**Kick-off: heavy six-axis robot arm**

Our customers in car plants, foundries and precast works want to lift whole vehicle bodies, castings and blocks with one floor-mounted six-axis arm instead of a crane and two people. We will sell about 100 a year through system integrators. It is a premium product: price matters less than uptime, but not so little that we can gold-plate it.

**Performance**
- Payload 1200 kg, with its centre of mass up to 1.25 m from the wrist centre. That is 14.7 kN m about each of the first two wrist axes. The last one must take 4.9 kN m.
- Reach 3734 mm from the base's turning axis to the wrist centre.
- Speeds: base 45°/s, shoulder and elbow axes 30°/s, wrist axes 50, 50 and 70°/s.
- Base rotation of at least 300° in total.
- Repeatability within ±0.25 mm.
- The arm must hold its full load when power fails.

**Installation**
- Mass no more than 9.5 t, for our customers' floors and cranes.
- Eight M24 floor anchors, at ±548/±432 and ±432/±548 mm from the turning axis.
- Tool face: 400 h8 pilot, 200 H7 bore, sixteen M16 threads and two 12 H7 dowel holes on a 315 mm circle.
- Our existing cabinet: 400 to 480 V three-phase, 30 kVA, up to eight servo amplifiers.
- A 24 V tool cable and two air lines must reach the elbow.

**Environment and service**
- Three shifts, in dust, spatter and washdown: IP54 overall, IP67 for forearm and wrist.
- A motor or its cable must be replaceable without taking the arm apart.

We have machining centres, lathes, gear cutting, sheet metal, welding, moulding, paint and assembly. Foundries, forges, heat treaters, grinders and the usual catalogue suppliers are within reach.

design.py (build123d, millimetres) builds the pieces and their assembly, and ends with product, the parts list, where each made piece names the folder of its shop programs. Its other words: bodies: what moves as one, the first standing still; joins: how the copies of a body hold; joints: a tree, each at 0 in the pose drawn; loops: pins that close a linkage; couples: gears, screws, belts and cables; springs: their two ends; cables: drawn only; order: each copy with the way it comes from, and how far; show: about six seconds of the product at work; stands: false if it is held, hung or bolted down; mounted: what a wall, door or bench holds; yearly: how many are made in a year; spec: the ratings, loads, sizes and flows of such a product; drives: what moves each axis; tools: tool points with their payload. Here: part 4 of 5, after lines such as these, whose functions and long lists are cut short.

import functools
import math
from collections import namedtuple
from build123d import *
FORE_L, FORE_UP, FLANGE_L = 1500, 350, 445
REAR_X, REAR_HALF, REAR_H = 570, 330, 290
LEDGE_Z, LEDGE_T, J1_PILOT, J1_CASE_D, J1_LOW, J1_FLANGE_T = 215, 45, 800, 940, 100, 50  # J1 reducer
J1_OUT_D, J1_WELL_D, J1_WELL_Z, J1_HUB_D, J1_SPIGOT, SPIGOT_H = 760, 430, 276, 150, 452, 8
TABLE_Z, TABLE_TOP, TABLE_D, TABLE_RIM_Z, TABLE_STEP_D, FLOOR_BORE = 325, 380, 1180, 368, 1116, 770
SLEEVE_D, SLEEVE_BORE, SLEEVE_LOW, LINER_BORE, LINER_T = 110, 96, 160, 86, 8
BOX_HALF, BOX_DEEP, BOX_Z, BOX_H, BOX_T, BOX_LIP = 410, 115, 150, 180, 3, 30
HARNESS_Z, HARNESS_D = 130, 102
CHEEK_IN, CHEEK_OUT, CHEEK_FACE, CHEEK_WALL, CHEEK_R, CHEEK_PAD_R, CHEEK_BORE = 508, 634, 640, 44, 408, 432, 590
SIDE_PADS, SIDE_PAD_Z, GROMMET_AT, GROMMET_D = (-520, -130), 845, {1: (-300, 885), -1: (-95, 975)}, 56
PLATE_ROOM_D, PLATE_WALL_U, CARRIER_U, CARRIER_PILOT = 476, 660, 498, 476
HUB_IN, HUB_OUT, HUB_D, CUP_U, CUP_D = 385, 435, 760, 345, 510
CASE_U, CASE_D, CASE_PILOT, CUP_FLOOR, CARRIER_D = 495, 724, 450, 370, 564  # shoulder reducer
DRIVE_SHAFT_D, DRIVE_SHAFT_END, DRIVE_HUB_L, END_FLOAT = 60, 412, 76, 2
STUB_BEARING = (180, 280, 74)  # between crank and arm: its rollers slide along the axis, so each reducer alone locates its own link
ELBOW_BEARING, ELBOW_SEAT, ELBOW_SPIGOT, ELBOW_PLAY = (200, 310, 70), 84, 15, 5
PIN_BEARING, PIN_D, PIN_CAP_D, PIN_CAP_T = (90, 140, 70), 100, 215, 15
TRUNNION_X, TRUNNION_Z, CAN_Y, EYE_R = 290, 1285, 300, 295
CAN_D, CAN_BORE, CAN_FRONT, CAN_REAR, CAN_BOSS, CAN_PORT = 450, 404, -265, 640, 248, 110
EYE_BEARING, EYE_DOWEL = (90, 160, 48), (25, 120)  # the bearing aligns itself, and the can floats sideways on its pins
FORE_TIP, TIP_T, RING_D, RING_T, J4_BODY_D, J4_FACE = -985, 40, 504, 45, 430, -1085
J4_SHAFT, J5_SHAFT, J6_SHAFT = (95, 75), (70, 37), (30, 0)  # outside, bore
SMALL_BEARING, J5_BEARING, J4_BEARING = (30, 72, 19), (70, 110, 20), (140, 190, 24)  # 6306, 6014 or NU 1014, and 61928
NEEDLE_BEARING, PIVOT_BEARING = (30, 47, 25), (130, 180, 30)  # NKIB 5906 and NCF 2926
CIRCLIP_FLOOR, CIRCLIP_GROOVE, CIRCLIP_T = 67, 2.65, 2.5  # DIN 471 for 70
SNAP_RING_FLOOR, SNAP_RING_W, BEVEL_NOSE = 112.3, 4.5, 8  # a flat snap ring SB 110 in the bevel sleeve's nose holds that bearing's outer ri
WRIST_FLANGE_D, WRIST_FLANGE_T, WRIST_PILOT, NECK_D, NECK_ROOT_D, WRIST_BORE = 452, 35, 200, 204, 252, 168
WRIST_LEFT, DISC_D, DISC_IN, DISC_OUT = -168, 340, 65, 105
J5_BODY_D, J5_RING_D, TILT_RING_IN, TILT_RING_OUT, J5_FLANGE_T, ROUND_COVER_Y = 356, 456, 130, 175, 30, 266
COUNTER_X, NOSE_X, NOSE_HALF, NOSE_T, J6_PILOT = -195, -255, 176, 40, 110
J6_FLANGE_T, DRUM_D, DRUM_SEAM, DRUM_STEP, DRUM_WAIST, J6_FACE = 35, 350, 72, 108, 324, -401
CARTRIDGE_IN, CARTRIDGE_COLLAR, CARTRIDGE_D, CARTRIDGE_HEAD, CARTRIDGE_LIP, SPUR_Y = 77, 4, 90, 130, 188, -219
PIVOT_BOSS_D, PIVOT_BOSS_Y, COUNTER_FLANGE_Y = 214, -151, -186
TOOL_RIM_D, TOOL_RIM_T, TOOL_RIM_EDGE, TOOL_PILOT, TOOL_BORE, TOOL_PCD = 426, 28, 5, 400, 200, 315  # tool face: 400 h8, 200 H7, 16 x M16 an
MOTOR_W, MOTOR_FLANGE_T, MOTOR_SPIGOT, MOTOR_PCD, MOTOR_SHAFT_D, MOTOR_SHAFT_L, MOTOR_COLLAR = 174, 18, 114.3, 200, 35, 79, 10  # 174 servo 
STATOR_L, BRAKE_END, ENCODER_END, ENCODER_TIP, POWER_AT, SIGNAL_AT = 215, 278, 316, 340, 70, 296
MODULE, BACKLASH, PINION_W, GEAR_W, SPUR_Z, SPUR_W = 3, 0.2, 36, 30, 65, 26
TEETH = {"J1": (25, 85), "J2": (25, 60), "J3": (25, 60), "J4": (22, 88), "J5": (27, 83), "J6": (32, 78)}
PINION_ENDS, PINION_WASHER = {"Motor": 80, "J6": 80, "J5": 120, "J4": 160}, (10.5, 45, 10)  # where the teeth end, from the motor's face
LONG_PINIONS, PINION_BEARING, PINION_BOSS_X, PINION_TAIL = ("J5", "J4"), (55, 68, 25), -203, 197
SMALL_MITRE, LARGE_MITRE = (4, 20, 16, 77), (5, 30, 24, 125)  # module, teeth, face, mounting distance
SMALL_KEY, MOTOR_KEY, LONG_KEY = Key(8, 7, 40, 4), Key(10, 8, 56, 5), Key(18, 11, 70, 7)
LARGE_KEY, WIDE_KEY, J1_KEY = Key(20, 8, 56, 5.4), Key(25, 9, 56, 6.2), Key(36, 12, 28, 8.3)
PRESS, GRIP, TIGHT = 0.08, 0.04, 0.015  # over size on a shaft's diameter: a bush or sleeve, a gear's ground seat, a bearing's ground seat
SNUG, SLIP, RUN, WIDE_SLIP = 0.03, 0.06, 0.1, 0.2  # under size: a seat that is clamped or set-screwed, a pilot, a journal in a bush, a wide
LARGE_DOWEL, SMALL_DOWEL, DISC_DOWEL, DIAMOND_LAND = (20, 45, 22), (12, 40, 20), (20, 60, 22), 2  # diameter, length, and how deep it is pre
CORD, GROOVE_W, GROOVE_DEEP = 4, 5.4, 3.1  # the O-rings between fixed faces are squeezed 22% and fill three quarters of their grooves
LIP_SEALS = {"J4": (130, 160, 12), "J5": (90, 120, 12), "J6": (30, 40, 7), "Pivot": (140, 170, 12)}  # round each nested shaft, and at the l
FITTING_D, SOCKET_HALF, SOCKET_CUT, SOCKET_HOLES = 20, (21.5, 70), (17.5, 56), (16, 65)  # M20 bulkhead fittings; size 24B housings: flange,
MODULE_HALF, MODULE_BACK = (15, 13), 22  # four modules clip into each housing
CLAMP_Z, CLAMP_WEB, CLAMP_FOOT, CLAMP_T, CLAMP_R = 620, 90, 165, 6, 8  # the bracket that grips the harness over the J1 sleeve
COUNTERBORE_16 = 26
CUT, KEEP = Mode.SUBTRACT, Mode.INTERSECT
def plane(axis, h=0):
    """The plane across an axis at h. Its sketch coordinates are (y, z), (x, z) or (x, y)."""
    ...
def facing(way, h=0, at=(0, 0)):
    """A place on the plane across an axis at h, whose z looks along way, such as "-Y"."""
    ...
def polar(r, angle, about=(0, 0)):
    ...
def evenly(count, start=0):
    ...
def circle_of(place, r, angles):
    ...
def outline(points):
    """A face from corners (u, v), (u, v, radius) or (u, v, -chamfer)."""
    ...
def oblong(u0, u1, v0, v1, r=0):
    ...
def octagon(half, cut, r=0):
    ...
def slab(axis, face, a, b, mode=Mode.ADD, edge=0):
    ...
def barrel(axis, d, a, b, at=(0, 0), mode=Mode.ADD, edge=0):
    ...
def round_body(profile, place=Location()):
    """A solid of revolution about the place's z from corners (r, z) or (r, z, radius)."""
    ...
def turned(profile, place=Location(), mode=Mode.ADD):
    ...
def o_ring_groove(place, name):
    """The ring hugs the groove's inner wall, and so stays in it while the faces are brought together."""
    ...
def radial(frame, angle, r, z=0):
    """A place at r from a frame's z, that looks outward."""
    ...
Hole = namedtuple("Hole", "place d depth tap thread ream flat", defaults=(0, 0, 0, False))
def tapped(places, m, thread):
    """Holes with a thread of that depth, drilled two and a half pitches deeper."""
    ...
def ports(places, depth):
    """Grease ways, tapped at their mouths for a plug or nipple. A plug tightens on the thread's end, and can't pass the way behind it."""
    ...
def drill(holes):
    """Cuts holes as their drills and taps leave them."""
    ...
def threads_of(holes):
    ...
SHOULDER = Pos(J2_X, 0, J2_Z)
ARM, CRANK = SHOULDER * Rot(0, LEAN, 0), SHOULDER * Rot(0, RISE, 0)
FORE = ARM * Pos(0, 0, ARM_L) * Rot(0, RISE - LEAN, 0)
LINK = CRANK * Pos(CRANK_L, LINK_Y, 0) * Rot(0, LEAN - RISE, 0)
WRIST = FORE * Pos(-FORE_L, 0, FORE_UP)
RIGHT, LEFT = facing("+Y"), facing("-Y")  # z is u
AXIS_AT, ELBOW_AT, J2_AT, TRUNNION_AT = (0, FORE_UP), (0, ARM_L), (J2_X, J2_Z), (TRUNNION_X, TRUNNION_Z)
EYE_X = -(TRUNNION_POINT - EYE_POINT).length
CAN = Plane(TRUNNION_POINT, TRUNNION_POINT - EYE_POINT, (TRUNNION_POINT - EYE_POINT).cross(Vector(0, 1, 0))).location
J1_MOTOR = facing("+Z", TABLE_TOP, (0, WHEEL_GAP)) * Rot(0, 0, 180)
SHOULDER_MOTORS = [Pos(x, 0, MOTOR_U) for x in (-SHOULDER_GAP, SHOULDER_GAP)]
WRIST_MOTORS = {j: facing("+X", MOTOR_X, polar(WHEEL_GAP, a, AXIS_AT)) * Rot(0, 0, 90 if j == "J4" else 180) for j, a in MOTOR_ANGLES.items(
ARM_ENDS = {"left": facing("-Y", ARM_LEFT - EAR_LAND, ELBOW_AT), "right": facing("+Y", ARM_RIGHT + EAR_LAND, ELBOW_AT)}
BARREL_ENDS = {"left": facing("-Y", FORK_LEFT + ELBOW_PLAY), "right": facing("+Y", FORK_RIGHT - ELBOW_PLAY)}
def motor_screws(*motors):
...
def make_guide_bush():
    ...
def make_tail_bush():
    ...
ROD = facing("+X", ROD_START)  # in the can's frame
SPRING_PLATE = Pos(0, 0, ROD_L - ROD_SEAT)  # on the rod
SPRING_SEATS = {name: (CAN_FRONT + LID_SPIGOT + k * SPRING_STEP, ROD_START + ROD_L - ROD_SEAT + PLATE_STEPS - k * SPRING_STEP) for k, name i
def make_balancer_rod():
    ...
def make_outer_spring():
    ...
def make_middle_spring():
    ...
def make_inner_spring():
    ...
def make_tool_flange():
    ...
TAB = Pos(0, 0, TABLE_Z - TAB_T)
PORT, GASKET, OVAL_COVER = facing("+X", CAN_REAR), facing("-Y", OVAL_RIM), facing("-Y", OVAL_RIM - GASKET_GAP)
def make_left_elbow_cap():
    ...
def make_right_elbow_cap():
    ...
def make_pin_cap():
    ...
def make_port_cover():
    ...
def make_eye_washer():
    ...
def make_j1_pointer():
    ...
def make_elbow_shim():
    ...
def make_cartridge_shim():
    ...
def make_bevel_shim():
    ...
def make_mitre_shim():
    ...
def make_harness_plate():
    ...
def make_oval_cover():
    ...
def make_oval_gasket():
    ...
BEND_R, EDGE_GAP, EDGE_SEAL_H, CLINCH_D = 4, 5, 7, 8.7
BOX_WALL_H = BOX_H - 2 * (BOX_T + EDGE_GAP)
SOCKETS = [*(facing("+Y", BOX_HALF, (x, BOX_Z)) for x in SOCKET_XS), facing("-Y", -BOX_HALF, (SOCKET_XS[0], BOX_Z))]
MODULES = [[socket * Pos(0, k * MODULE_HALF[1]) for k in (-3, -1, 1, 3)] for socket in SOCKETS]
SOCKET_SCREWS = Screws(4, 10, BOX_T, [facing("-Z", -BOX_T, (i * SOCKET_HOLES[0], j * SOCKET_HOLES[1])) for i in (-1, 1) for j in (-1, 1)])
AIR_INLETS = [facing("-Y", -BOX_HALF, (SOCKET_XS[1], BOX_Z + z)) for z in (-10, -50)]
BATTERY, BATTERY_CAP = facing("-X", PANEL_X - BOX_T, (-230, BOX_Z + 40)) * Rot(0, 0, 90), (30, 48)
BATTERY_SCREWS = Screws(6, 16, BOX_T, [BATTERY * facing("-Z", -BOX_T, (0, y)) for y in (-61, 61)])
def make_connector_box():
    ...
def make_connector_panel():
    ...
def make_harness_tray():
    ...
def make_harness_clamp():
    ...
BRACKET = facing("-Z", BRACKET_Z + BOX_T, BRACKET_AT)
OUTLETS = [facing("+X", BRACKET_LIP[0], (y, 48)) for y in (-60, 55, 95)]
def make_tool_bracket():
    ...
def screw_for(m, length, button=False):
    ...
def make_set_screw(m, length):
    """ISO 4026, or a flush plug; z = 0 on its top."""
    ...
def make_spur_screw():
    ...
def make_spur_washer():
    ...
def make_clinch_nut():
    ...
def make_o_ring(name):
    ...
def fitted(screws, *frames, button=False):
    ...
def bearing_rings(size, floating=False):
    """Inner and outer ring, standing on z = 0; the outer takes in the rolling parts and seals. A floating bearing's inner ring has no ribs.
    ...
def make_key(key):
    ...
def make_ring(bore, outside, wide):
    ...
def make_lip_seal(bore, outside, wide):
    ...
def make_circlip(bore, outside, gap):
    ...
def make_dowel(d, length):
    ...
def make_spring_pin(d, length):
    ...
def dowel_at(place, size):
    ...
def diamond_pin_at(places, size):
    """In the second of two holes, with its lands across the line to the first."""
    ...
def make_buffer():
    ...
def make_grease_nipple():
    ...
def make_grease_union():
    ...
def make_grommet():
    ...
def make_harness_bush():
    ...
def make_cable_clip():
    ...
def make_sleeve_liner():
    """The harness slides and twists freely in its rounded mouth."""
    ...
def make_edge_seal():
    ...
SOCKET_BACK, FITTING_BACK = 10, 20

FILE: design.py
def make_socket():
    (wide, high), (u, v) = SOCKET_HALF, SOCKET_CUT
    with BuildPart() as socket:
        slab("Z", oblong(-wide, wide, -high, high, 3), 0, 12)
        slab("Z", oblong(-wide, wide, -v - 4, v + 4, 4), 12, 28)
        slab("Z", oblong(0.5 - u, u - 0.5, 0.5 - v, v - 0.5, 2), -SOCKET_BACK, 0)
        slab("Z", oblong(-u, u, -v, v, 2), 14, 29, CUT)
        slab("Z", oblong(-MODULE_HALF[0], MODULE_HALF[0], -4 * MODULE_HALF[1], 4 * MODULE_HALF[1]), -SOCKET_BACK - 1, 15, CUT)
        drill(SOCKET_SCREWS.taps(8))
    return socket.part


def make_socket_module():
    wide, high = MODULE_HALF
    with BuildPart() as module:
        slab("Z", oblong(-wide, wide, -high, high, 2), -MODULE_BACK, 22)
    return module.part


def make_fitting(d, length, cup, bore=0):
    """A bulkhead fitting with its flange on z = 0: an air union with a bore, or a socket."""
    r = FITTING_D / 2
    return lathe_piece([(bore / 2, -FITTING_BACK), (r, -FITTING_BACK, -1), (r, 0), (15, 0), (15, 5), (d / 2, 5), (d / 2, length, -1), (cup / 2, length), (cup / 2, 6), (bore / 2, 6)])


def make_fitting_nut():
    with BuildPart() as nut:
        slab("Z", outline([polar(13.9, a) for a in evenly(6)]), 0, 6)
        barrel("Z", FITTING_D, -1, 7, mode=CUT)
    return nut.part


def make_earth_lug():
    with BuildPart() as lug:
        slab("Z", oblong(-32, 8, -8, 8, 7), 0, LUG_T)
        barrel("X", 9, -34, -16, (0, 4.6))
        barrel("Z", 8.4, -1, 3, mode=CUT)
    return lug.part


BATTERY_HOLES = BATTERY_SCREWS.moved(BATTERY.inverse()).taps()


def make_battery_case():
    wide, high = BATTERY_CAP
    with BuildPart() as case:
        slab("Z", oblong(-38, 38, -72, 72, 8), 0, 78)
        slab("Z", oblong(-wide, wide, -high, high, 4), -12, 0)
        drill(BATTERY_HOLES)
    return case.part


def motor_socket(z):
    return facing("-Y", -MOTOR_W / 2, (0, z))


Plug = namedtuple("Plug", "at thread pitch bend tail neck")  # along the motor; its socket's thread; the height, length and diameter of its outlet
POWER_PLUG, SIGNAL_PLUG, SOCKET_L = Plug(POWER_AT, 40, 1.5, 52, 44, 30), Plug(SIGNAL_AT, 23, 1, 42, -32, 18), 20
MOTOR_O_RING = (122, 3)
MOTOR_SECTION = octagon(MOTOR_W / 2, 52, 6)


def add_socket(plug):
    turned([(0, -5), (plug.thread / 2, -5), (plug.thread / 2, SOCKET_L), (0, SOCKET_L)], motor_socket(plug.at))


def make_motor_stator():
    with BuildPart() as stator:
        slab("Z", octagon(MOTOR_W / 2, 6), 0, MOTOR_FLANGE_T)
        slab("Z", MOTOR_SECTION, MOTOR_FLANGE_T, STATOR_L)
        turned(stepped(-5, (MOTOR_SPIGOT - SLIP, 0)))
        add_socket(POWER_PLUG)
        turned([(0, -6), (22.05, -6), (22.05, 36), (50, 36), (50, 196), (15.05, 196), (15.05, STATOR_L + 1), (0, STATOR_L + 1)], mode=CUT)
        turned([(MOTOR_O_RING[0] / 2 - 0.5, -1), (MOTOR_O_RING[0] / 2 + 3.7, -1), (MOTOR_O_RING[0] / 2 + 3.7, 2.4), (MOTOR_O_RING[0] / 2 - 0.5, 2.4)], mode=CUT)
        drill(motor_screws(Location()).clearance())
    return stator.part


ROTOR_HOLES = tapped([facing("-Z", -MOTOR_SHAFT_L)], 10, 32)


def make_motor_rotor():
    with BuildPart() as rotor:
        turned(stepped(-MOTOR_SHAFT_L, (MOTOR_SHAFT_D - SNUG, -MOTOR_COLLAR), (44, 36.2), (98, 195.8), (30, 236), (110, 246), (30, 284), (50, 288)))
        add_key(MOTOR_SHAFT_D, MOTOR_KEY, -45)
        drill(ROTOR_HOLES)
    return rotor.part


def make_motor_brake():
    with BuildPart() as brake:
        slab("Z", MOTOR_SECTION, STATOR_L, BRAKE_END)
        turned([(0, STATOR_L - 1), (17, STATOR_L - 1), (17, 235.7), (58, 235.7), (58, 246.3), (17, 246.3), (17, BRAKE_END + 1), (0, BRAKE_END + 1)], mode=CUT)
    return brake.part


def make_motor_encoder():
    with BuildPart() as cap:
        slab("Z", octagon(MOTOR_W / 2 - 2, 50, 10), BRAKE_END, ENCODER_END - 8)
        add(Solid.make_loft([(plane("Z", z) * octagon(MOTOR_W / 2 - k, 50 - 0.6 * k, 10)).outer_wire() for z, k in ((ENCODER_END - 8, 2), (ENCODER_END, 9))], ruled=True))
        slab("Z", outline([(-42, -62, 10), (42, -62, 10), (42, 42, 36), (-42, 42, 36)]), ENCODER_END - 10, ENCODER_TIP, edge=6)
        add_socket(SIGNAL_PLUG)
        barrel("Z", 60, BRAKE_END - 1, 294, mode=CUT)
    return cap.part

def make_plug(p):
    r, body, top = p.thread / 2, p.neck / 2 + 2, p.bend + p.neck / 2 + 2
    with BuildPart() as plug:
        turned([(r, 4), (r + 4.5, 4, -1), (r + 4.5, 28, -1), (body, 28), (body, top, -1.5), (0, top), (0, SOCKET_L), (r, SOCKET_L)])
        barrel("Y", p.neck, *sorted((0, p.tail)), (0, p.bend))
    return plug.part


SET_SCREW_L, MITRE_LOCKS = 8, {SMALL_MITRE: (J6_SHAFT[0], 48, 51), LARGE_MITRE: (J5_SHAFT[0], 100, 92)}  # bore, hub, and where the hub is tapped


def mitre_holes(size):
    bore, hub_d, z = MITRE_LOCKS[size]
    return tapped([radial(Location(), 90, hub_d / 2, z)], 8, (hub_d - bore) / 2 + 1)


def mitre_screw(size):
    bore, _, z = MITRE_LOCKS[size]
    return radial(Location(), 90, (bore - SNUG) / 2 + SET_SCREW_L, z)


def make_mitre(size, key, land_d):
    """A ground mitre gear with one tooth on +x; z runs from its apex."""
    (module, teeth, face, back), (bore, hub_d, _) = size, MITRE_LOCKS[size]
    c = math.sqrt(0.5)
    cone = module * teeth / 2 / c
    toe = 1 - face / cone
    on_cone = lambda up, f=1: (f * c * (cone + up), f * c * (cone - up))
    pitch, base = cone, cone * math.cos(math.radians(20))
    involute = lambda r: math.tan(a := math.acos(min(base / r, 1))) - a
    half_gap = lambda r: (math.pi * module + 3 * BACKLASH) / (4 * pitch) - involute(pitch) + involute(r)
    radii = [pitch + module * k for k in (-1.25, -0.8, -0.4, 0, 0.4, 0.8, 1.3)]

    def gap(f):
        flank = [[Vector(on_cone(r * math.cos(half_gap(r)) - pitch, f)[0], side * f * r * math.sin(half_gap(r)), on_cone(r * math.cos(half_gap(r)) - pitch, f)[1]) for r in radii] for side in (-1, 1)]
        return Wire([*(Edge.make_spline(points) for points in flank), Edge.make_line(flank[0][0], flank[1][0]), Edge.make_line(flank[0][-1], flank[1][-1])])

    with BuildPart() as mitre:
        front, heel = on_cone(-1.9 * module, toe), on_cone(-2.2 * module)
        turned([(bore / 2, front[1]), front, on_cone(module, toe), on_cone(module), heel, (hub_d / 2, heel[1]), (hub_d / 2, back - 3), (land_d / 2, back - 3), (land_d / 2, back), (bore / 2, back)])
        space = Solid.make_loft([gap(toe - 0.03), gap(1.03)], ruled=True)
        add([space.rotate(Axis.Z, a) for a in evenly(teeth, 180 / teeth)], mode=CUT)
        cut_keyway(bore, key, 0, back)
        drill(mitre_holes(size))
    return mitre.part


def add_key(d, key, z):
    extrude(key_face(key).moved(key_place(d, key, z)), amount=key.high, dir=(1, 0, 0))


def keyed_piece(profile, d, key, z):
    with BuildPart() as piece:
        turned(profile)
        add_key(d, key, z)
    return piece.part


def keyed_hub(profile, bore, key, low, high):
    with BuildPart() as hub:
        turned(profile)
        cut_keyway(bore, key, low + 1, high)
    return hub.part


def sealed(name, part):
    with BuildPart() as piece:
        add(part)
        o_ring_groove(SEAL_FACES[name], name)
    return piece.part


def counterbored(profile, screws, holes):
    with BuildPart() as piece:
        turned(profile)
        with Locations(*screws.places):
            Cylinder(COUNTERBORE_16 / 2, 30, align=(Align.CENTER, Align.CENTER, Align.MIN), mode=CUT)
        drill(holes)
    return piece.part


J1_GEAR_Z = TABLE_TOP - PINION_ENDS["Motor"] + PINION_W / 2
J1_SEAL, J1_SEAL_Z = (SLEEVE_D, 150, 13), SLEEVE_LOW + 10
J1_CASE_BORE, J5_WINDOW = 142, 45  # an anvil reaches through each: it backs the J1 input for its gear, and the J5 carrier for its dowels
J4_UNIT, J6_UNIT = facing("-X", FORE_TIP, AXIS_AT), facing("-X", NOSE_X)
J4_OUT, J6_OUT = FORE_TIP - J4_FACE, NOSE_X - J6_FACE
SEAL_FACES = {"J1": Pos(0, 0, TABLE_Z), "Shoulder": Pos(0, 0, CARRIER_U), "J4 case": facing("-Z"), "J4 carrier": Pos(0, 0, J4_OUT), "J5 carrier": facing("-Z", DISC_OUT),
              "J5 case": Pos(0, 0, ROUND_FOOT), "J6": facing("-Z")}
J1_CASE_TAPS, J4_GREASE_PORTS = [*tapped(GREASE_UNIONS[1:], 10, 12), *TRAY_SCREWS.taps()], ports(J4_PLUGS, 62)
REDUCER_TAPS = {
    "J1": TABLE_SCREWS.taps(), "Shoulder": CARRIER_SCREWS.taps(),
    "J4": [h for screws in (WRIST_SCREWS, BEVEL_SCREWS) for h in screws.moved(J4_UNIT.inverse() * Pos(-FORE_L, 0, FORE_UP)).taps()],
    "J5": [*DISC_SCREWS.moved(RIGHT.inverse()).taps(), *(Hole(RIGHT.inverse() * p, DISC_DOWEL[0], DISC_DOWEL[2] + 3) for p in DISC_DOWELS)],
    "J6": TOOL_SCREWS.moved(J6_UNIT.inverse() * TOOL).taps(),
}


def make_j1_reducer():
    top, r, out, spigot, lip = LEDGE_Z + J1_FLANGE_T, (J1_PILOT - WIDE_SLIP) / 2, J1_OUT_D / 2, (J1_SPIGOT - SLIP) / 2, J1_SEAL_Z + J1_SEAL[2]
    case = [(J1_SEAL[1] / 2, SLEEVE_LOW - 10), (110, J1_LOW), (r, J1_LOW, -3), (r, LEDGE_Z), (J1_CASE_D / 2, LEDGE_Z), (J1_CASE_D / 2, top, -2), (r + 12, top), (r + 12, 305, -2),
            (out + 0.1, 305), (out + 0.1, 250), (out - 25, 250), (out - 25, 190), (J1_CASE_BORE / 2, 190), (J1_CASE_BORE / 2, lip), (J1_SEAL[1] / 2, lip)]
    carrier = [(76, 190.2), (out - 25.1, 190.2), (out - 25.1, 250.2), (out, 250.2), (out, TABLE_Z, -2), (spigot, TABLE_Z), (spigot, TABLE_Z + SPIGOT_H, -1),
               (J1_WELL_D / 2, TABLE_Z + SPIGOT_H), (J1_WELL_D / 2, J1_WELL_Z), (76, J1_WELL_Z)]
    hub = stepped(190.4, (151.8, J1_WELL_Z + 0.2), (170, J1_GEAR_Z - GEAR_W / 2), (J1_HUB_D + GRIP, J1_GEAR_Z + GEAR_W / 2), bore=116)
    return lathe_piece(case, [*J1_CASE_SCREWS.clearance(), *J1_CASE_TAPS]), sealed("J1", lathe_piece(carrier, REDUCER_TAPS["J1"])), keyed_piece(hub, J1_HUB_D, J1_KEY, J1_GEAR_Z)


def make_shoulder_reducer():
    r, out, mouth, floor = (CASE_PILOT - SLIP) / 2, CARRIER_D / 2, DRIVE_SHAFT_END + DRIVE_HUB_L, DRIVE_SHAFT_END - END_FLOAT
    case = [(0, CUP_FLOOR + 2), (r, CUP_FLOOR + 2, -2), (r, HUB_OUT), (CASE_D / 2, HUB_OUT, -1), (CASE_D / 2, CASE_U, -2), (out + 0.1, CASE_U), (out + 0.1, 444), (205, 444), (205, 386), (0, 386)]
    carrier = [(20, 386.2), (204.9, 386.2), (204.9, 444.2), (out, 444.2), (out, CARRIER_U, -1), (CARRIER_PILOT / 2, CARRIER_U, -1), (CARRIER_PILOT / 2, mouth),
               (41, mouth), (41, mouth - 8), (46, mouth - 8), (46, 400), (20, 400)]
    hub = [(0, 386.2), (19.9, 386.2), (19.9, 400.2), (45.9, 400.2), (45.9, mouth - 8.2), (40.9, mouth - 8.2), (40.9, mouth), (DRIVE_SHAFT_D / 2, mouth, -1),
           (DRIVE_SHAFT_D / 2, floor), (0, floor)]
    return (counterbored(case, CASE_SCREWS, CASE_SCREWS.clearance()), sealed("Shoulder", lathe_piece(carrier, REDUCER_TAPS["Shoulder"])),
            keyed_hub(hub, DRIVE_SHAFT_D, LONG_KEY, floor, CARRIER_U))


def make_j4_reducer():
    r, back = (J4_PILOT - SLIP) / 2, 1 - J4_PILOT_L
    case = [(62, back + 3.8), (56, back + 3.8), (56, back), (r, back, -1), (r, 0), (RING_D / 2, 0), (RING_D / 2, RING_T, -2), (J4_BODY_D / 2, RING_T), (J4_BODY_D / 2, J4_OUT - 3, -2),
            (190.1, J4_OUT - 3), (190.1, 12), (170, 12), (170, -5), (62, -5)]
    spigot = (WRIST_PILOT - SLIP) / 2
    carrier = [(62, -4.8), (169.9, -4.8), (169.9, 12.2), (190, 12.2), (190, J4_OUT, -1), (spigot, J4_OUT), (spigot, J4_OUT + 8, -1), (BEVEL_SPIGOT / 2, J4_OUT + 8, -0.5), (BEVEL_SPIGOT / 2, J4_OUT + 2),
               (40, J4_OUT + 2), (40, 62.2), (62, 62.2)]
    hub = stepped(back + 4, (123.8, 62), bore=J4_SHAFT[0])
    return (sealed("J4 case", lathe_piece(case, [*RING_SCREWS.moved(J4_UNIT.inverse()).clearance(), *J4_GREASE_PORTS])), sealed("J4 carrier", lathe_piece(carrier, REDUCER_TAPS["J4"])),
            keyed_hub(hub, J4_SHAFT[0], WIDE_KEY, back, 62))


def make_j5_reducer():
    r, spigot, back = (J5_BODY_D - SLIP) / 2, (J5_PILOT - SLIP) / 2, LARGE_MITRE[3]
    case = [(164, DISC_OUT + 7), (r, DISC_OUT + 7, -1), (r, TILT_RING_OUT), (J5_RING_D / 2 - 2, TILT_RING_OUT), (J5_RING_D / 2 - 2, ROUND_FOOT), (r - 2, ROUND_FOOT), (r - 2, 240, -3), (12, 240), (12, 226), (164, 226)]
    windows = [Hole(RIGHT.inverse() * p * facing("-Z", DISC_OUT - 240), J5_WINDOW, 15, flat=True) for p in DISC_DOWELS]
    carrier = [(55, DISC_OUT - 7), (spigot, DISC_OUT - 7, -1), (spigot, DISC_OUT), (163.9, DISC_OUT, -1), (163.9, 225.8), (20, 225.8), (20, 215), (42, 215), (42, back + 1), (55, back + 1)]
    shaft = stepped(60, (J5_SHAFT[0] - SNUG, back), (83.8, 214.8), (39.8, 225.8))
    return (sealed("J5 case", lathe_piece(case, [*ROUND_SCREWS.moved(RIGHT.inverse()).clearance(ROUND_SEAT - ROUND_FOOT), *windows])),
            sealed("J5 carrier", lathe_piece(carrier, REDUCER_TAPS["J5"])), keyed_piece(shaft, J5_SHAFT[0], LARGE_KEY, LARGE_MITRE_KEY))


def make_j6_reducer():
    apex, spigot = NOSE_X - COUNTER_X, (TOOL_BORE - SLIP) / 2
    back = apex + SMALL_MITRE[3]
    with BuildPart() as case:
        slab("Z", octagon(NOSE_HALF, 26, 8), 0, J6_FLANGE_T)
        turned(stepped(-6, (J6_PILOT - SLIP, 1), (DRUM_D - 10, J6_FLANGE_T - 1), (DRUM_D, DRUM_SEAM), (DRUM_D - 5, DRUM_SEAM + 2), (DRUM_D, DRUM_STEP), (DRUM_WAIST, J6_OUT - 5)))
        heads = circle_of(Pos(0, 0, DRUM_STEP), (DRUM_D + DRUM_WAIST) / 4 - 0.3, evenly(24))  # of the unit's own screws
        add([round_body([(0, 0), (5, 0), (5, 6), (2.7, 6), (2.7, 3), (0, 3)], p) for p in heads])
        turned([(0, -8), (48, -8), (48, back + 2), (22, back + 2), (22, 48), (157, 48), (157, J6_OUT), (0, J6_OUT)], mode=CUT)
        drill(DRUM_SCREWS.moved(J6_UNIT.inverse()).clearance())
    carrier = [(22, 48.2), (156.9, 48.2), (156.9, J6_OUT, -1), (spigot, J6_OUT), (spigot, J6_OUT + 8, -1), (0, J6_OUT + 8), (0, 120), (22, 120)]
    shaft = stepped(apex + MITRE_TOE, (J6_SHAFT[0] - SNUG, back), (43.8, 119.8))
    return sealed("J6", case.part), lathe_piece(carrier, REDUCER_TAPS["J6"]), keyed_piece(shaft, J6_SHAFT[0], SMALL_KEY, apex + SMALL_MITRE_KEY)


# ======================================================================== Places of the drives

def spun(place, angle):
    return place * Rot(0, 0, angle)


def bearing_of(frame, target):
    """The angle about a frame's z at which another frame's origin lies."""
    p = (frame.inverse() * target).position
    return math.degrees(math.atan2(p.Y, p.X))


def meshed(wheel, wheel_teeth, place, teeth):
    """The place turned so that a gear on it has a gap where the wheel has a tooth."""
    return spun(place, bearing_of(place, wheel) - (0.5 - bearing_of(wheel, place) * wheel_teeth / 360 % 1) * 360 / teeth)


def mitred(mate, place, teeth):
    """The same for two mitre gears with one apex."""
    return spun(place, bearing_of(place, mate * Pos(0, 0, 1)) + (bearing_of(mate, place * Pos(0, 0, 1)) + 180 / teeth) % (360 / teeth))


SIDES = {"J2": SHOULDER * spun(RIGHT, 180), "J3": SHOULDER * LEFT}
CASES = {"J2": ARM * RIGHT, "J3": CRANK * LEFT}
SHAFTS = FORE * FORE_AXIS
J1_GEAR = Pos(0, 0, J1_GEAR_Z)
SHOULDER_GEARS = [side * Pos(0, 0, SHOULDER_GEAR_U) for side in SIDES.values()]
MOTORS = [J1_MOTOR, *(side * m for side in SIDES.values() for m in SHOULDER_MOTORS), *(FORE * WRIST_MOTORS[j] for j in ("J6", "J5", "J4"))]
MOTOR_NAMES = ["J1", "J2 rear", "J2 front", "J3 front", "J3 rear", "J6", "J5", "J4"]
WHEELS = [J1_GEAR, *(g for g in SHOULDER_GEARS for _ in "ab"), *[SHAFTS] * 3]
ROTORS = [meshed(wheel, TEETH[name[:2]][1], motor, TEETH[name[:2]][0]) for name, wheel, motor in zip(MOTOR_NAMES, WHEELS, MOTORS)]
PINION_LS = [PINION_TAIL if name in LONG_PINIONS else PINION_ENDS.get(name, PINION_ENDS["Motor"]) for name in MOTOR_NAMES]
PINION_SCREW_LS = {"Pinion screw": 35, "J5 pinion screw": 150, "J4 pinion screw": 150}
PINION_WASHERS = [rotor * facing("-Z", -end) for rotor, end in zip(ROTORS, PINION_LS)]
PINION_HEADS = [p * Pos(0, 0, PINION_WASHER[2]) for p in PINION_WASHERS]
PINION_BEARINGS = [FORE * p * Pos(0, 0, -PINION_BEARING[2]) for p in PINION_SEATS]
APEX = WRIST * WRIST_AXIS
J5_INPUT = mitred(APEX, WRIST * RIGHT, LARGE_MITRE[1])
CROSS = mitred(APEX, WRIST * LEFT, SMALL_MITRE[1])
COUNTER = meshed(CROSS, SPUR_Z, WRIST * COUNTER_AXIS, SPUR_Z)
J6_MITRE = mitred(COUNTER, WRIST * facing("-X", COUNTER_X), SMALL_MITRE[1])
J6_INPUT = J6_MITRE * Pos(0, 0, COUNTER_X - NOSE_X)
J4_INPUT = SHAFTS * facing("-Z", FORE_TIP)
ELBOW_ENDS = [FORE * end for end in BARREL_ENDS.values()]
LINK_PINS = [CRANK * PIN_CAP, FORE * PIN_CAP]
EYE = CAN * Pos(EYE_X, 0, 0)
EYE_AXIS = ARM * facing("+Y", 0, (EYE_R, 0))
CAN_BOSSES = [CAN * facing(way + "Y", int(way + "1") * CAN_BOSS) for way in "+-"]
GROMMETS = [facing("+Y", CHEEK_OUT, GROMMET_AT[1]), facing("-Y", -CHEEK_OUT, GROMMET_AT[-1])]
CARTRIDGES = [WRIST * LEFT, WRIST * COUNTER_AXIS]
CARTRIDGE_SHIMS = [frame * Pos(0, 0, -y) for frame, y in zip(CARTRIDGES, (WRIST_LEFT, COUNTER_FLANGE_Y))]
SMALL_BEARINGS = [*(side * Pos(0, 0, DRIVE_BEARING_U) for side in SIDES.values()), *(frame * Pos(0, 0, z) for frame in (CROSS, COUNTER) for z in CROSS_BEARINGS)]
WHEEL_BEARINGS = [SHAFTS * Pos(0, 0, x) for x in WHEEL_BEARING_XS]
PIN_BEARINGS = [pin * Pos(0, 0, PIN_SHOULDER - PIN_BEARING[2]) for pin in LINK_PINS]
KEYS = {name: [frame * key_place(*seat_at) for frame, seats in shafts for seat_at in seats] for name, shafts in {
    "Long key": [(side, DRIVE_SHAFT_KEYS) for side in SIDES.values()], "Wide key": [(SHAFTS, SHAFT_KEYS["J4"])], "Large key": [(SHAFTS, SHAFT_KEYS["J5"])],
    "Small key": [(SHAFTS, SHAFT_KEYS["J6"]), (CROSS, CROSS_SHAFT_KEYS), (COUNTER, CROSS_SHAFT_KEYS)]}.items()}
LINERS = [Pos(0, 0, TABLE_TOP + 8), facing("-Z", SLEEVE_LOW)]
SMALL_PARTS = {  # body by body
    "Stop buffer": {"turret": TURRET_BUFFERS, "lower arm": [ARM * p for p in ARM_BUFFERS + FORK_BUFFERS], "crank": [CRANK * p for p in CRANK_BUFFERS + WEIGHT_BUFFERS]},
    "Grease nipple": {"base": [BASE_NIPPLE], "turret": [*(side * PLATE_NIPPLE for side in SIDES.values()), *(lug * TRUNNION_NIPPLE for lug in LUGS)],
                      "balancer": [CAN * LID * BUSH_NIPPLE], "tilt": [WRIST * RIGHT * COVER_NIPPLE]},
    "Grease plug": {"turret": [TABLE_PLUG, *(lug * PIN_PLUG for lug in LUGS), *(side * p for side, jack in zip(SIDES.values(), PLATE_JACKS) for p in (PLATE_PLUG, jack))],
                    "link": [LINK * p for p in LINK_PLUGS], "forearm": [FORE * p for p in (*GEAR_CASE_PLUGS, FOREARM_PLUG, *(J4_UNIT * p for p in J4_PLUGS))],
                    "wrist": [WRIST * p for p in WRIST_PLUGS], "tilt": [WRIST * p for p in TILT_PLUGS]},
}
BUFFERS, NIPPLES, PLUGS = ([p for places in bodies.values() for p in places] for bodies in SMALL_PARTS.values())
MITRES = {LARGE_MITRE: (APEX, J5_INPUT), SMALL_MITRE: (APEX, CROSS, COUNTER, J6_MITRE)}
MITRE_SCREWS = [p * mitre_screw(size) for size, places in MITRES.items() for p in places]
SEALS = {name: [frame * {**SEAL_FACES, **GEAR_CASE_FACES}[name] * Pos(0, 0, -GROOVE_DEEP / 2) for frame in frames] for name, frames in {
    "J1": [Location()], "Shoulder": SIDES.values(), "Gear case": [FORE], "Root": [FORE], "J4 case": [FORE * J4_UNIT], "J4 carrier": [FORE * J4_UNIT],
    "J5 carrier": [WRIST * RIGHT], "J5 case": [WRIST * RIGHT], "J6": [WRIST * J6_UNIT]}.items()}
HARNESS_SEATS = [*(ARM * p for p in HARNESS_PLATES), FORE * BRACKET_FOOT]
BUSHES = [facing("+X", REAR_X + BOX_T, (0, HARNESS_Z)), *(p * Pos(0, 0, BOX_T) for p in HARNESS_SEATS), Pos(0, 0, CLAMP_Z)]
TOOL_SOCKET, *AIR_OUTLETS = (FORE * BRACKET * p for p in OUTLETS)
FITTINGS = [*AIR_INLETS, *AIR_OUTLETS, TOOL_SOCKET]
EDGE_SEALS = [Pos(0, 0, BOX_Z + BOX_WALL_H / 2), Pos(0, 0, BOX_Z - BOX_WALL_H / 2 - EDGE_SEAL_H)]
MOTOR_SCREWS = motor_screws(*MOTORS)


if __name__ == "__main__":
    j1_case, j1_carrier, j1_input = make_j1_reducer()
    shoulder_case, shoulder_carrier, shoulder_input = make_shoulder_reducer()
    j4_case, j4_carrier, j4_input = make_j4_reducer()
    j5_case, j5_carrier, j5_input = make_j5_reducer()
    j6_case, j6_carrier, j6_input = make_j6_reducer()
    stator, rotor, brake, encoder, power_plug, signal_plug = make_motor_stator(), make_motor_rotor(), make_motor_brake(), make_motor_encoder(), make_plug(POWER_PLUG), make_plug(SIGNAL_PLUG)
    pinion, plate, shoulder_gear, drive_shaft, spur = make_motor_pinion(), make_motor_plate(), make_shoulder_gear(), make_drive_shaft(), make_wrist_spur()
    elbow_trunnion, link_pin, pin_sleeve, pin_cap = make_elbow_trunnion(), make_link_pin(), make_pin_sleeve(), make_pin_cap()
    trunnion_pin, trunnion_bush, cartridge_shim, cross_shaft = make_trunnion_pin(), make_trunnion_bush(), make_cartridge_shim(), make_cross_shaft()
    small_mitre, large_mitre = make_mitre(SMALL_MITRE, SMALL_KEY, 38), make_mitre(LARGE_MITRE, LARGE_KEY, 82)
    small_key, large_key, long_key, wide_key = (make_key(key) for key in (SMALL_KEY, LARGE_KEY, LONG_KEY, WIDE_KEY))
    plug, mitre_lock, washer, stop_cup, liner = make_set_screw(10, 8), make_set_screw(8, SET_SCREW_L), make_ring(*PINION_WASHER), make_stop_cup(), make_sleeve_liner()
    spur_washer, spur_screw, shim = make_spur_washer(), make_spur_screw(), make_elbow_shim()
    buffer, nipple, union, grommet = make_buffer(), make_grease_nipple(), make_grease_union(), make_grommet()
    socket, air_union, fitting_nut, clinch_nut = make_socket(), make_fitting(19, 22, 10, 8), make_fitting_nut(), make_clinch_nut()
    edge_seal, harness_bush, harness_plate = make_edge_seal(), make_harness_bush(), make_harness_plate()

    o_ring = Torus(sum(MOTOR_O_RING) / 2, MOTOR_O_RING[1] / 2)
    pinion_bearing, stub_washer = make_ring(*PINION_BEARING), make_ring(*STUB_WASHER)
    cable_clip, module = make_cable_clip(), make_socket_module()

    assembly = Compound(children=[
        Location() * make_base(),  # Base-1
        Location() * j1_case,  # J1 reducer case-1
        Location() * j1_carrier,  # J1 reducer carrier-1
        Location() * j1_input,  # J1 reducer input-1
        *fitted(J1_CASE_SCREWS),  # J1 case screw
        Pos(0, 0, J1_SEAL_Z) * make_lip_seal(*J1_SEAL),  # Sleeve seal-1
        *[p * union for p in GREASE_UNIONS],  # Grease union
        *[p * stop_cup for p in STOP_SEATS],  # Stop cup
        *fitted(STOP_SCREW, *STOP_SEATS),  # Stop screw
        Location() * make_connector_box(),  # Connector box-1
        *fitted(BOX_SCREWS),  # Box screw
        *[p * Rot(180, 0, 0) * clinch_nut for p in PANEL_SCREWS.at(2 * BOX_T)],  # Clinch nut
        *[p * edge_seal for p in EDGE_SEALS],  # Edge seal
        EARTH_LUG * make_earth_lug(),  # Earth lug-1
        *fitted(EARTH_SCREW),  # Earth screw
        Location() * make_connector_panel(),  # Connector panel-1
        *fitted(PANEL_SCREWS),  # Panel screw
        *[p * socket for p in SOCKETS[:2]],  # Power socket
        SOCKETS[2] * socket,  # Signal socket-1
        *[p * module for p in MODULES[0] + MODULES[1]],  # Power module
        *[p * module for p in MODULES[2]],  # Signal module
        *fitted(SOCKET_SCREWS, *SOCKETS),  # Socket screw
        *[p * air_union for p in FITTINGS[:4]],  # Air union
        TOOL_SOCKET * make_fitting(23, 24, 18),  # Tool socket-1
        *[p * facing("-Z", -BOX_T) * fitting_nut for p in FITTINGS],  # Fitting nut
        BATTERY * make_battery_case(),  # Battery case-1
        *fitted(BATTERY_SCREWS),  # Battery screw
        *[p * harness_bush for p in BUSHES],  # Harness bush
        *[p * harness_plate for p in HARNESS_SEATS[:2]],  # Harness plate
        FORE * BRACKET * make_tool_bracket(),  # Tool bracket-1
        *fitted(HARNESS_SCREWS, *HARNESS_SEATS),  # Harness screw
        Location() * make_harness_tray(),  # Harness tray-1
        *fitted(TRAY_SCREWS),  # Tray screw
        CLAMP * make_harness_clamp(),  # Harness clamp-1
        *fitted(CLAMP_SCREWS, CLAMP),  # Clamp screw
        *[p * cable_clip for p in CLIPS],  # Cable clip
        *fitted(CLIP_SCREWS),  # Clip screw
        *[p * make_o_ring("J1") for p in SEALS["J1"]],  # J1 O-ring
        *[p * make_o_ring("Shoulder") for p in SEALS["Shoulder"]],  # Shoulder O-ring
        *[p * make_o_ring("Gear case") for p in SEALS["Gear case"]],  # Gear case O-ring
        *[p * make_o_ring("Root") for p in SEALS["Root"]],  # Root O-ring
        *[p * make_o_ring("J4 case") for p in SEALS["J4 case"]],  # J4 case O-ring
        *[p * make_o_ring("J4 carrier") for p in SEALS["J4 carrier"]],  # J4 carrier O-ring
        *[p * make_o_ring("J5 carrier") for p in SEALS["J5 carrier"]],  # J5 carrier O-ring
        *[p * make_o_ring("J5 case") for p in SEALS["J5 case"]],  # J5 case O-ring
        *[p * make_o_ring("J6") for p in SEALS["J6"]],  # J6 O-ring
        J1_GEAR * make_j1_gear(),  # J1 gear-1
        Location() * make_table(),  # Table-1
        *fitted(TABLE_SCREWS),  # Table screw
        Location() * make_cable_sleeve(),  # Cable sleeve-1
        *[p * liner for p in LINERS],  # Sleeve liner
        TAB * make_j1_pointer(),  # J1 pointer-1
        *fitted(TAB_SCREWS),  # Pointer screw
        Location() * dowel_at(TURRET_DOWELS[0], LARGE_DOWEL),  # Turret dowel-1
        Location() * diamond_pin_at(TURRET_DOWELS, LARGE_DOWEL),  # Turret diamond pin-1
        Location() * make_turret(),  # Turret-1
        *fitted(TURRET_SCREWS),  # Turret screw
        *fitted(CHEEK_SCREWS),  # Cheek screw
        *[p * grommet for p in GROMMETS],  # Grommet
        *[p * buffer for p in BUFFERS],  # Stop buffer
        *[p * nipple for p in NIPPLES],  # Grease nipple
        *[p * plug for p in PLUGS],  # Grease plug
        *[m * stator for m in MOTORS],  # Motor stator
        *[r * rotor for r in ROTORS],  # Motor rotor
        *[m * brake for m in MOTORS],  # Motor brake
        *[m * encoder for m in MOTORS],  # Motor encoder
        *[m * Pos(0, 0, 1.2) * o_ring for m in MOTORS],  # Motor seal
        *[m * motor_socket(POWER_AT) * power_plug for m in MOTORS],  # Power plug
        *[m * motor_socket(SIGNAL_AT) * signal_plug for m in MOTORS],  # Encoder plug
        *fitted(MOTOR_SCREWS),  # Motor screw
        *[r * pinion for r in ROTORS[:5]],  # Motor pinion
        ROTORS[5] * make_j6_pinion(),  # J6 pinion-1
        ROTORS[6] * make_j5_pinion(),  # J5 pinion-1
        ROTORS[7] * make_j4_pinion(),  # J4 pinion-1
        *[p * pinion_bearing for p in PINION_BEARINGS],  # Pinion bearing
        *[p * washer for p in PINION_WASHERS],  # Pinion washer
        *[p * screw_for(10, PINION_SCREW_LS["Pinion screw"]) for p in PINION_HEADS[:6]],  # Pinion screw
        PINION_HEADS[6] * screw_for(10, PINION_SCREW_LS["J5 pinion screw"]),  # J5 pinion screw-1
        PINION_HEADS[7] * screw_for(10, PINION_SCREW_LS["J4 pinion screw"]),  # J4 pinion screw-1
        *[p * shoulder_case for p in CASES.values()],  # Shoulder reducer case
        *[p * shoulder_carrier for p in SIDES.values()],  # Shoulder reducer carrier
        *[p * shoulder_input for p in SIDES.values()],  # Shoulder reducer input
        *fitted(ARM_SCREWS, CASES["J2"]),  # Arm screw
        *fitted(CASE_SCREWS, CASES["J3"]),  # Crank screw
        *[p * drive_shaft for p in SIDES.values()],  # Drive shaft
        *[p * facing("-Z") * shoulder_gear for p in SHOULDER_GEARS],  # Shoulder gear
        *[p * plate for p in SIDES.values()],  # Motor plate
        *fitted(PLATE_SCREWS, *SIDES.values()),  # Plate screw
        *fitted(CARRIER_SCREWS, *SIDES.values()),  # Carrier screw
        ARM * make_lower_arm(),  # Lower arm-1
        CRANK * make_crank(),  # Crank-1
        SHOULDER * RIGHT * Pos(0, 0, STUB_Y) * bearing_rings(STUB_BEARING, floating=True)[0],  # Stub bearing inner-1
        SHOULDER * RIGHT * Pos(0, 0, STUB_Y) * bearing_rings(STUB_BEARING, floating=True)[1],  # Stub bearing outer-1
        *[frame * p * stub_washer for frame, pattern in zip((ARM, CRANK), STUB_SCREWS) for p in pattern.at(pattern.grip)],  # Stub washer
        *[*fitted(STUB_SCREWS[0], ARM), *fitted(STUB_SCREWS[1], CRANK)],  # Stub screw
        CRANK * make_outer_weight(),  # Outer weight-1
        CRANK * make_inner_weight(),  # Inner weight-1
        *[CRANK * dowel_at(places[0], LARGE_DOWEL) for places in WEIGHT_DOWELS.values()],  # Weight dowel
        *[CRANK * diamond_pin_at(places, LARGE_DOWEL) for places in WEIGHT_DOWELS.values()],  # Weight diamond pin
        *fitted(OUTER_WEIGHT_SCREWS, CRANK),  # Outer weight screw
        *fitted(INNER_WEIGHT_SCREWS, CRANK),  # Inner weight screw
        LINK * make_link(),  # Link-1
        *[p * bearing_rings(PIN_BEARING)[0] for p in PIN_BEARINGS],  # Pin bearing inner
        *[p * bearing_rings(PIN_BEARING)[1] for p in PIN_BEARINGS],  # Pin bearing outer
        *[p * link_pin for p in LINK_PINS],  # Link pin
        *[p * pin_sleeve for p in LINK_PINS],  # Pin sleeve
        *[p * pin_cap for p in LINK_PINS],  # Pin cap
        *fitted(PIN_CAP_SCREWS, *LINK_PINS),  # Pin cap screw
        *fitted(PIN_SCREWS[0], *LINK_PINS),  # Pin screw
        *fitted(PIN_SCREWS[1], *LINK_PINS),  # Sleeve screw
        EYE_AXIS * make_eye_pin(),  # Eye pin-1
        EYE_AXIS * Pos(0, 0, EYE_BEARING_Y - 10) * make_eye_washer(),  # Eye washer-1
        *fitted(EYE_SCREW, EYE_AXIS),  # Eye screw
        EYE * make_rod_eye(),  # Rod eye-1
        EYE_AXIS * Pos(0, 0, EYE_BEARING_Y) * bearing_rings(EYE_BEARING)[0],  # Eye bearing inner-1
        EYE_AXIS * Pos(0, 0, EYE_BEARING_Y) * bearing_rings(EYE_BEARING)[1],  # Eye bearing outer-1
        EYE * Pos(EYE_PIN_X, 0, -EYE_DOWEL[1] / 2) * make_dowel(*EYE_DOWEL),  # Rod dowel-1
        EYE * KEEPER_SEAT * make_ring(*KEEPER),  # Keeper washer-1
        *fitted(KEEPER_SCREW, EYE),  # Keeper screw
        CAN * ROD * make_balancer_rod(),  # Balancer rod-1
        CAN * ROD * SPRING_PLATE * make_spring_plate(),  # Spring plate-1
        *fitted(ROD_SCREWS, CAN * ROD * SPRING_PLATE),  # Rod screw
        CAN * facing("+X", SPRING_SEATS["outer"][0]) * make_outer_spring(),  # Outer spring-1
        CAN * facing("+X", SPRING_SEATS["middle"][0]) * make_middle_spring(),  # Middle spring-1
        CAN * facing("+X", SPRING_SEATS["inner"][0]) * make_inner_spring(),  # Inner spring-1
        CAN * make_balancer_can(),  # Balancer can-1
        CAN * LID * make_balancer_lid(),  # Balancer lid-1
        CAN * LID * make_guide_tube(),  # Guide tube-1
        CAN * LID * make_tail_bush(),  # Tail bush-1
        CAN * LID * make_guide_bush(),  # Guide bush-1
        *fitted(BUSH_SCREWS, CAN * LID),  # Bush screw
        CAN * LID * Pos(0, 0, BUSH_FACE) * make_lip_seal(*WIPER),  # Rod wiper-1
        *fitted(LID_SCREWS, CAN),  # Lid screw
        CAN * PORT * make_port_cover(),  # Port cover-1
        *fitted(PORT_SCREWS, CAN),  # Port screw
        *[p * trunnion_bush for p in CAN_BOSSES],  # Trunnion bush
        *[p * trunnion_pin for p in LUGS],  # Trunnion pin
        *fitted(LUG_SCREWS, *LUGS),  # Trunnion screw
        FORE * make_elbow_housing(),  # Elbow housing-1
        *[p * Pos(0, 0, ELBOW_BEARING_Z) * bearing_rings(ELBOW_BEARING)[0] for p in ELBOW_ENDS],  # Elbow bearing inner
        *[p * Pos(0, 0, ELBOW_BEARING_Z) * bearing_rings(ELBOW_BEARING)[1] for p in ELBOW_ENDS],  # Elbow bearing outer
        *[p * Pos(0, 0, -ELBOW_SPIGOT) * shim for p in ELBOW_ENDS],  # Elbow shim
        *[p * elbow_trunnion for p in ELBOW_ENDS],  # Elbow trunnion
        *fitted(ELBOW_SCREWS, *ELBOW_ENDS),  # Elbow screw
        ARM * ARM_ENDS["left"] * make_left_elbow_cap(),  # Left elbow cap-1
        ARM * ARM_ENDS["right"] * make_right_elbow_cap(),  # Right elbow cap-1
        *[screw for k in ARM_ENDS for screw in fitted(ELBOW_CAP_SCREWS[k], ARM * ARM_ENDS[k], button=True)],  # Cap screw
        SHAFTS * make_j4_gear(),  # J4 gear-1
        SHAFTS * make_j5_gear(),  # J5 gear-1
        SHAFTS * make_j6_gear(),  # J6 gear-1
        SHAFTS * make_j4_shaft(),  # J4 shaft-1
        SHAFTS * make_j5_shaft(),  # J5 shaft-1
        SHAFTS * make_j6_shaft(),  # J6 shaft-1
        SHAFTS * Pos(0, 0, J4_SEAL_X) * make_lip_seal(*LIP_SEALS["J4"]),  # J4 shaft seal-1
        SHAFTS * Pos(0, 0, J4_REAR - LIP_SEALS["J5"][2]) * make_lip_seal(*LIP_SEALS["J5"]),  # J5 shaft seal-1
        SHAFTS * Pos(0, 0, J6_SEAL_X) * make_lip_seal(*LIP_SEALS["J6"]),  # J6 shaft seal-1
        *[p * long_key for p in KEYS["Long key"]],  # Long key
        *[p * wide_key for p in KEYS["Wide key"]],  # Wide key
        *[p * large_key for p in KEYS["Large key"]],  # Large key
        *[p * small_key for p in KEYS["Small key"]],  # Small key
        *[p * bearing_rings(SMALL_BEARING)[0] for p in SMALL_BEARINGS],  # Small bearing inner
        *[p * bearing_rings(SMALL_BEARING)[1] for p in SMALL_BEARINGS],  # Small bearing outer
        *[p * bearing_rings(J5_BEARING, floating=True)[0] for p in WHEEL_BEARINGS],  # Wheel bearing inner
        *[p * bearing_rings(J5_BEARING, floating=True)[1] for p in WHEEL_BEARINGS],  # Wheel bearing outer
        SHAFTS * Pos(0, 0, J4_BEARING_X) * bearing_rings(J4_BEARING)[0],  # Large bearing inner-1
        SHAFTS * Pos(0, 0, J4_BEARING_X) * bearing_rings(J4_BEARING)[1],  # Large bearing outer-1
        SHAFTS * Pos(0, 0, NEEDLE_SEAT[0]) * bearing_rings(NEEDLE_BEARING)[0],  # Needle bearing inner-1
        SHAFTS * Pos(0, 0, NEEDLE_SEAT[0]) * bearing_rings(NEEDLE_BEARING)[1],  # Needle bearing outer-1
        FORE * dowel_at(GEAR_DOWELS[0], SMALL_DOWEL),  # Case dowel-1
        FORE * diamond_pin_at(GEAR_DOWELS, SMALL_DOWEL),  # Case diamond pin-1
        FORE * dowel_at(ROOT_DOWELS[0], SMALL_DOWEL),  # Root dowel-1
        FORE * diamond_pin_at(ROOT_DOWELS, SMALL_DOWEL),  # Root diamond pin-1
        FORE * make_gear_case(),  # Gear case-1
        *fitted(GEAR_CASE_SCREWS, FORE),  # Gear case screw
        FORE * make_forearm(),  # Forearm-1
        *fitted(ROOT_SCREWS, FORE),  # Root screw
        FORE * J4_UNIT * j4_case,  # J4 reducer case-1
        FORE * J4_UNIT * j4_carrier,  # J4 reducer carrier-1
        J4_INPUT * j4_input,  # J4 reducer input-1
        *fitted(RING_SCREWS, FORE),  # Ring screw
        APEX * Pos(0, 0, BEVEL_FLANGE) * make_bevel_shim(),  # Bevel shim-1
        APEX * Pos(0, 0, SMALL_MITRE[3]) * make_mitre_shim(),  # Mitre shim-1
        SHAFTS * Pos(0, 0, CIRCLIP_X) * make_circlip(CIRCLIP_FLOOR, 80, 6),  # Bevel circlip-1
        APEX * make_bevel_sleeve(),  # Bevel sleeve-1
        *fitted(BEVEL_SCREWS, WRIST),  # Bevel screw
        APEX * Pos(0, 0, LARGE_MITRE[3]) * bearing_rings(J5_BEARING)[0],  # Bevel bearing inner-1
        APEX * Pos(0, 0, LARGE_MITRE[3]) * bearing_rings(J5_BEARING)[1],  # Bevel bearing outer-1
        APEX * Pos(0, 0, LARGE_MITRE[3] - CIRCLIP_T) * make_circlip(SNAP_RING_FLOOR - 2 * SNAP_RING_W, SNAP_RING_FLOOR, 12),  # Bevel snap ring-1
        *[p * large_mitre for p in MITRES[LARGE_MITRE]],  # Large mitre gear
        *[p * small_mitre for p in MITRES[SMALL_MITRE]],  # Small mitre gear
        *[p * mitre_lock for p in MITRE_SCREWS],  # Mitre set screw
        WRIST * make_wrist_body(),  # Wrist body-1
        WRIST * facing("+Y", WRIST_LEFT + SEAL_SPIGOT_L - SEAL_SLEEVE_L) * make_seal_sleeve(),  # Seal sleeve-1
        *fitted(WRIST_SCREWS, WRIST),  # Wrist screw
        WRIST * make_tilt_housing(),  # Tilt housing-1
        WRIST * RIGHT * j5_case,  # J5 reducer case-1
        WRIST * RIGHT * j5_carrier,  # J5 reducer carrier-1
        J5_INPUT * j5_input,  # J5 reducer input-1
        *fitted(DISC_SCREWS, WRIST),  # Disc screw
        *[WRIST * p * Pos(0, 0, -DISC_DOWEL[2]) * make_spring_pin(*DISC_DOWEL[:2]) for p in DISC_DOWELS],  # Disc dowel
        WRIST * RIGHT * make_round_cover(),  # Round cover-1
        *fitted(ROUND_SCREWS, WRIST),  # Round cover screw
        CARTRIDGES[0] * Pos(0, 0, -PIVOT_SHOULDER - PIVOT_SEAL_SEAT) * make_lip_seal(*LIP_SEALS["Pivot"]),  # Pivot seal-1
        CARTRIDGES[0] * Pos(0, 0, -PIVOT_SHOULDER) * bearing_rings(PIVOT_BEARING)[0],  # Pivot bearing inner-1

        CARTRIDGES[0] * Pos(0, 0, -PIVOT_SHOULDER) * bearing_rings(PIVOT_BEARING)[1],  # Pivot bearing outer-1
        *[p * cartridge_shim for p in CARTRIDGE_SHIMS],  # Cartridge shim
        CARTRIDGES[0] * make_cartridge(),  # Cartridge-1
        CARTRIDGES[1] * make_counter_cartridge(),  # Counter cartridge-1
        *fitted(CARTRIDGE_SCREWS, CARTRIDGES[0]),  # Cartridge screw
        *fitted(COUNTER_SCREWS, CARTRIDGES[1]),  # Counter screw
        *[p * cross_shaft for p in (CROSS, COUNTER)],  # Cross shaft
        *[p * facing("-Z", -SPUR_Y) * spur for p in (CROSS, COUNTER)],  # Wrist spur
        *[p * Pos(0, 0, CROSS_END) * spur_washer for p in (CROSS, COUNTER)],  # Spur washer
        *[p * Pos(0, 0, CROSS_END + SPUR_WASHER[1]) * spur_screw for p in (CROSS, COUNTER)],  # Spur screw
        WRIST * GASKET * make_oval_gasket(),  # Oval gasket-1
        WRIST * OVAL_COVER * make_oval_cover(),  # Oval cover-1
        *fitted(OVAL_SCREWS, WRIST),  # Oval cover screw
        WRIST * J6_UNIT * j6_case,  # J6 reducer case-1
        WRIST * J6_UNIT * j6_carrier,  # J6 reducer carrier-1
        J6_INPUT * j6_input,  # J6 reducer input-1
        *fitted(DRUM_SCREWS, WRIST),  # Drum screw
        WRIST * TOOL * make_tool_flange(),  # Tool flange-1
        *fitted(TOOL_SCREWS, WRIST * TOOL),  # Tool flange screw
    ])


# ======================================================================== The product

YELLOW, GREY, BLACK, STEEL = "#f5c814 paint", "#45484b paint", "blackened steel", "steel"
IRON, GEAR_STEEL, PIN_STEEL, PLATE_STEEL = "ductile iron", "case-hardening steel 16MnCr5", "alloy steel 42CrMo4", "mild steel S235"
MADE = {
    "Base": (IRON, GREY), "Stop cup": ("structural steel S355", BLACK), "Spring plate": (IRON, GREY),
    **dict.fromkeys(["Elbow shim", "Cartridge shim", "Bevel shim", "Mitre shim"], ("steel DC01", STEEL)),
    **dict.fromkeys(["Connector box", "Connector panel", "Harness plate", "Harness tray", "Tool bracket"], ("steel DC01", "#2b2d2f paint")),
    "Harness clamp": (PLATE_STEEL, "#2b2d2f paint"),
    **dict.fromkeys(["Table", "Turret", "Motor plate", "Lower arm", "Crank", "Link", "Balancer can", "Balancer lid", "Rod eye", "Elbow housing", "Gear case", "Forearm", "Wrist body",
                     "Tilt housing", "Round cover"], (IRON, YELLOW)),
    **dict.fromkeys(["Outer weight", "Inner weight"], ("cast steel", YELLOW)),  # iron of this thickness can't be poured here
    "Oval cover": ("aluminium 5052-H32", YELLOW), "Oval gasket": ("rubber NBR", "black rubber"),
    **dict.fromkeys(["J1 pointer", "Port cover"], (PLATE_STEEL, YELLOW)),
    **dict.fromkeys(["Left elbow cap", "Right elbow cap"], (PLATE_STEEL, "#1c1e1f paint")),
    **dict.fromkeys(["Pin cap", "Eye washer"], (PLATE_STEEL, BLACK)),
    **dict.fromkeys(["Motor pinion", "J6 pinion", "J5 pinion", "J4 pinion", "J1 gear", "Shoulder gear", "J4 gear", "J5 gear", "J6 gear", "Wrist spur"], (GEAR_STEEL, STEEL)),
    **dict.fromkeys(["Drive shaft", "Cross shaft", "J4 shaft", "J5 shaft", "J6 shaft", "Elbow trunnion", "Link pin", "Eye pin", "Seal sleeve"], (PIN_STEEL, STEEL)),
    **dict.fromkeys(["Trunnion pin", "Pin sleeve"], (PIN_STEEL, BLACK)),
    **dict.fromkeys(["Cable sleeve", "Bevel sleeve", "Cartridge", "Counter cartridge", "Guide tube"], ("steel C45", STEEL)),
    "Balancer rod": (PIN_STEEL, "chrome"), "Tool flange": ("steel C45", BLACK),
    **dict.fromkeys(["Trunnion bush", "Guide bush", "Tail bush"], ("phosphor bronze", "bronze")),
    **dict.fromkeys(["Outer spring", "Middle spring", "Inner spring"], ("spring steel", BLACK)),
}
SCREWS = {
    "J1 case screw": J1_CASE_SCREWS, "Panel screw": PANEL_SCREWS, "Box screw": BOX_SCREWS, "Battery screw": BATTERY_SCREWS, "Table screw": TABLE_SCREWS, "Pointer screw": TAB_SCREWS,
    "Turret screw": TURRET_SCREWS, "Motor screw": MOTOR_SCREWS, "Arm screw": ARM_SCREWS, "Crank screw": CASE_SCREWS, "Plate screw": PLATE_SCREWS, "Carrier screw": CARRIER_SCREWS,
    "Outer weight screw": OUTER_WEIGHT_SCREWS, "Inner weight screw": INNER_WEIGHT_SCREWS,
    "Pin cap screw": PIN_CAP_SCREWS, "Pin screw": PIN_SCREWS[0], "Sleeve screw": PIN_SCREWS[1], "Eye screw": EYE_SCREW, "Rod screw": ROD_SCREWS,
    "Lid screw": LID_SCREWS, "Port screw": PORT_SCREWS, "Trunnion screw": LUG_SCREWS, "Elbow screw": ELBOW_SCREWS, "Gear case screw": GEAR_CASE_SCREWS, "Root screw": ROOT_SCREWS,
    "Ring screw": RING_SCREWS, "Bevel screw": BEVEL_SCREWS, "Wrist screw": WRIST_SCREWS, "Disc screw": DISC_SCREWS, "Round cover screw": ROUND_SCREWS, "Oval cover screw": OVAL_SCREWS,
    "Drum screw": DRUM_SCREWS, "Tool flange screw": TOOL_SCREWS, "Earth screw": EARTH_SCREW, "Socket screw": SOCKET_SCREWS, "Harness screw": HARNESS_SCREWS, "Bush screw": BUSH_SCREWS,
    "Stop screw": STOP_SCREW, "Cheek screw": CHEEK_SCREWS, "Keeper screw": KEEPER_SCREW, "Cartridge screw": CARTRIDGE_SCREWS, "Counter screw": COUNTER_SCREWS,
    "Tray screw": TRAY_SCREWS, "Clamp screw": CLAMP_SCREWS, "Clip screw": CLIP_SCREWS, "Stub screw": STUB_SCREWS[0],
}
DOWELLED = {"Turret": LARGE_DOWEL, "Weight": LARGE_DOWEL, "Case": SMALL_DOWEL, "Root": SMALL_DOWEL}
MOTOR = "AC servo motor 480 V 5.5 kW, 53 N m and 26.5 A at stall, 3500 rpm, with 90 V brake of 70 N m and absolute encoder"
MOTOR_NM, MOTOR_PEAK_NM, EFFICIENCY = 53, 130, 0.8


def thread(male, d, pitch, a, b):
    return [{"male": male, "d": d, "pitch": pitch, "from": list(a), "to": list(b)}]


def socket_thread(plug):
    return thread(True, plug.thread, plug.pitch, *((motor_socket(plug.at) * Pos(0, 0, h)).position for h in (SOCKET_L, 2)))


def bought(name, finish, grams, **more):
    return {"bought": name, "finish": finish, "grams": grams, **more}


def reducer(joint, name, grams, **case):
    return {f"{joint} reducer {part}": bought(name, finish, g, material="steel", **more) for part, finish, g, more in
            (("case", "#1c1e1f paint", grams[0], case), ("carrier", BLACK, grams[1], {"threads": threads_of(REDUCER_TAPS[joint])}), ("input", STEEL, grams[2], {}))}


def bearing(piece, name, grams):
    return {f"{piece} bearing {ring}": bought(name, STEEL, round(grams * share), material="steel") for ring, share in (("inner", 0.35), ("outer", 0.65))}
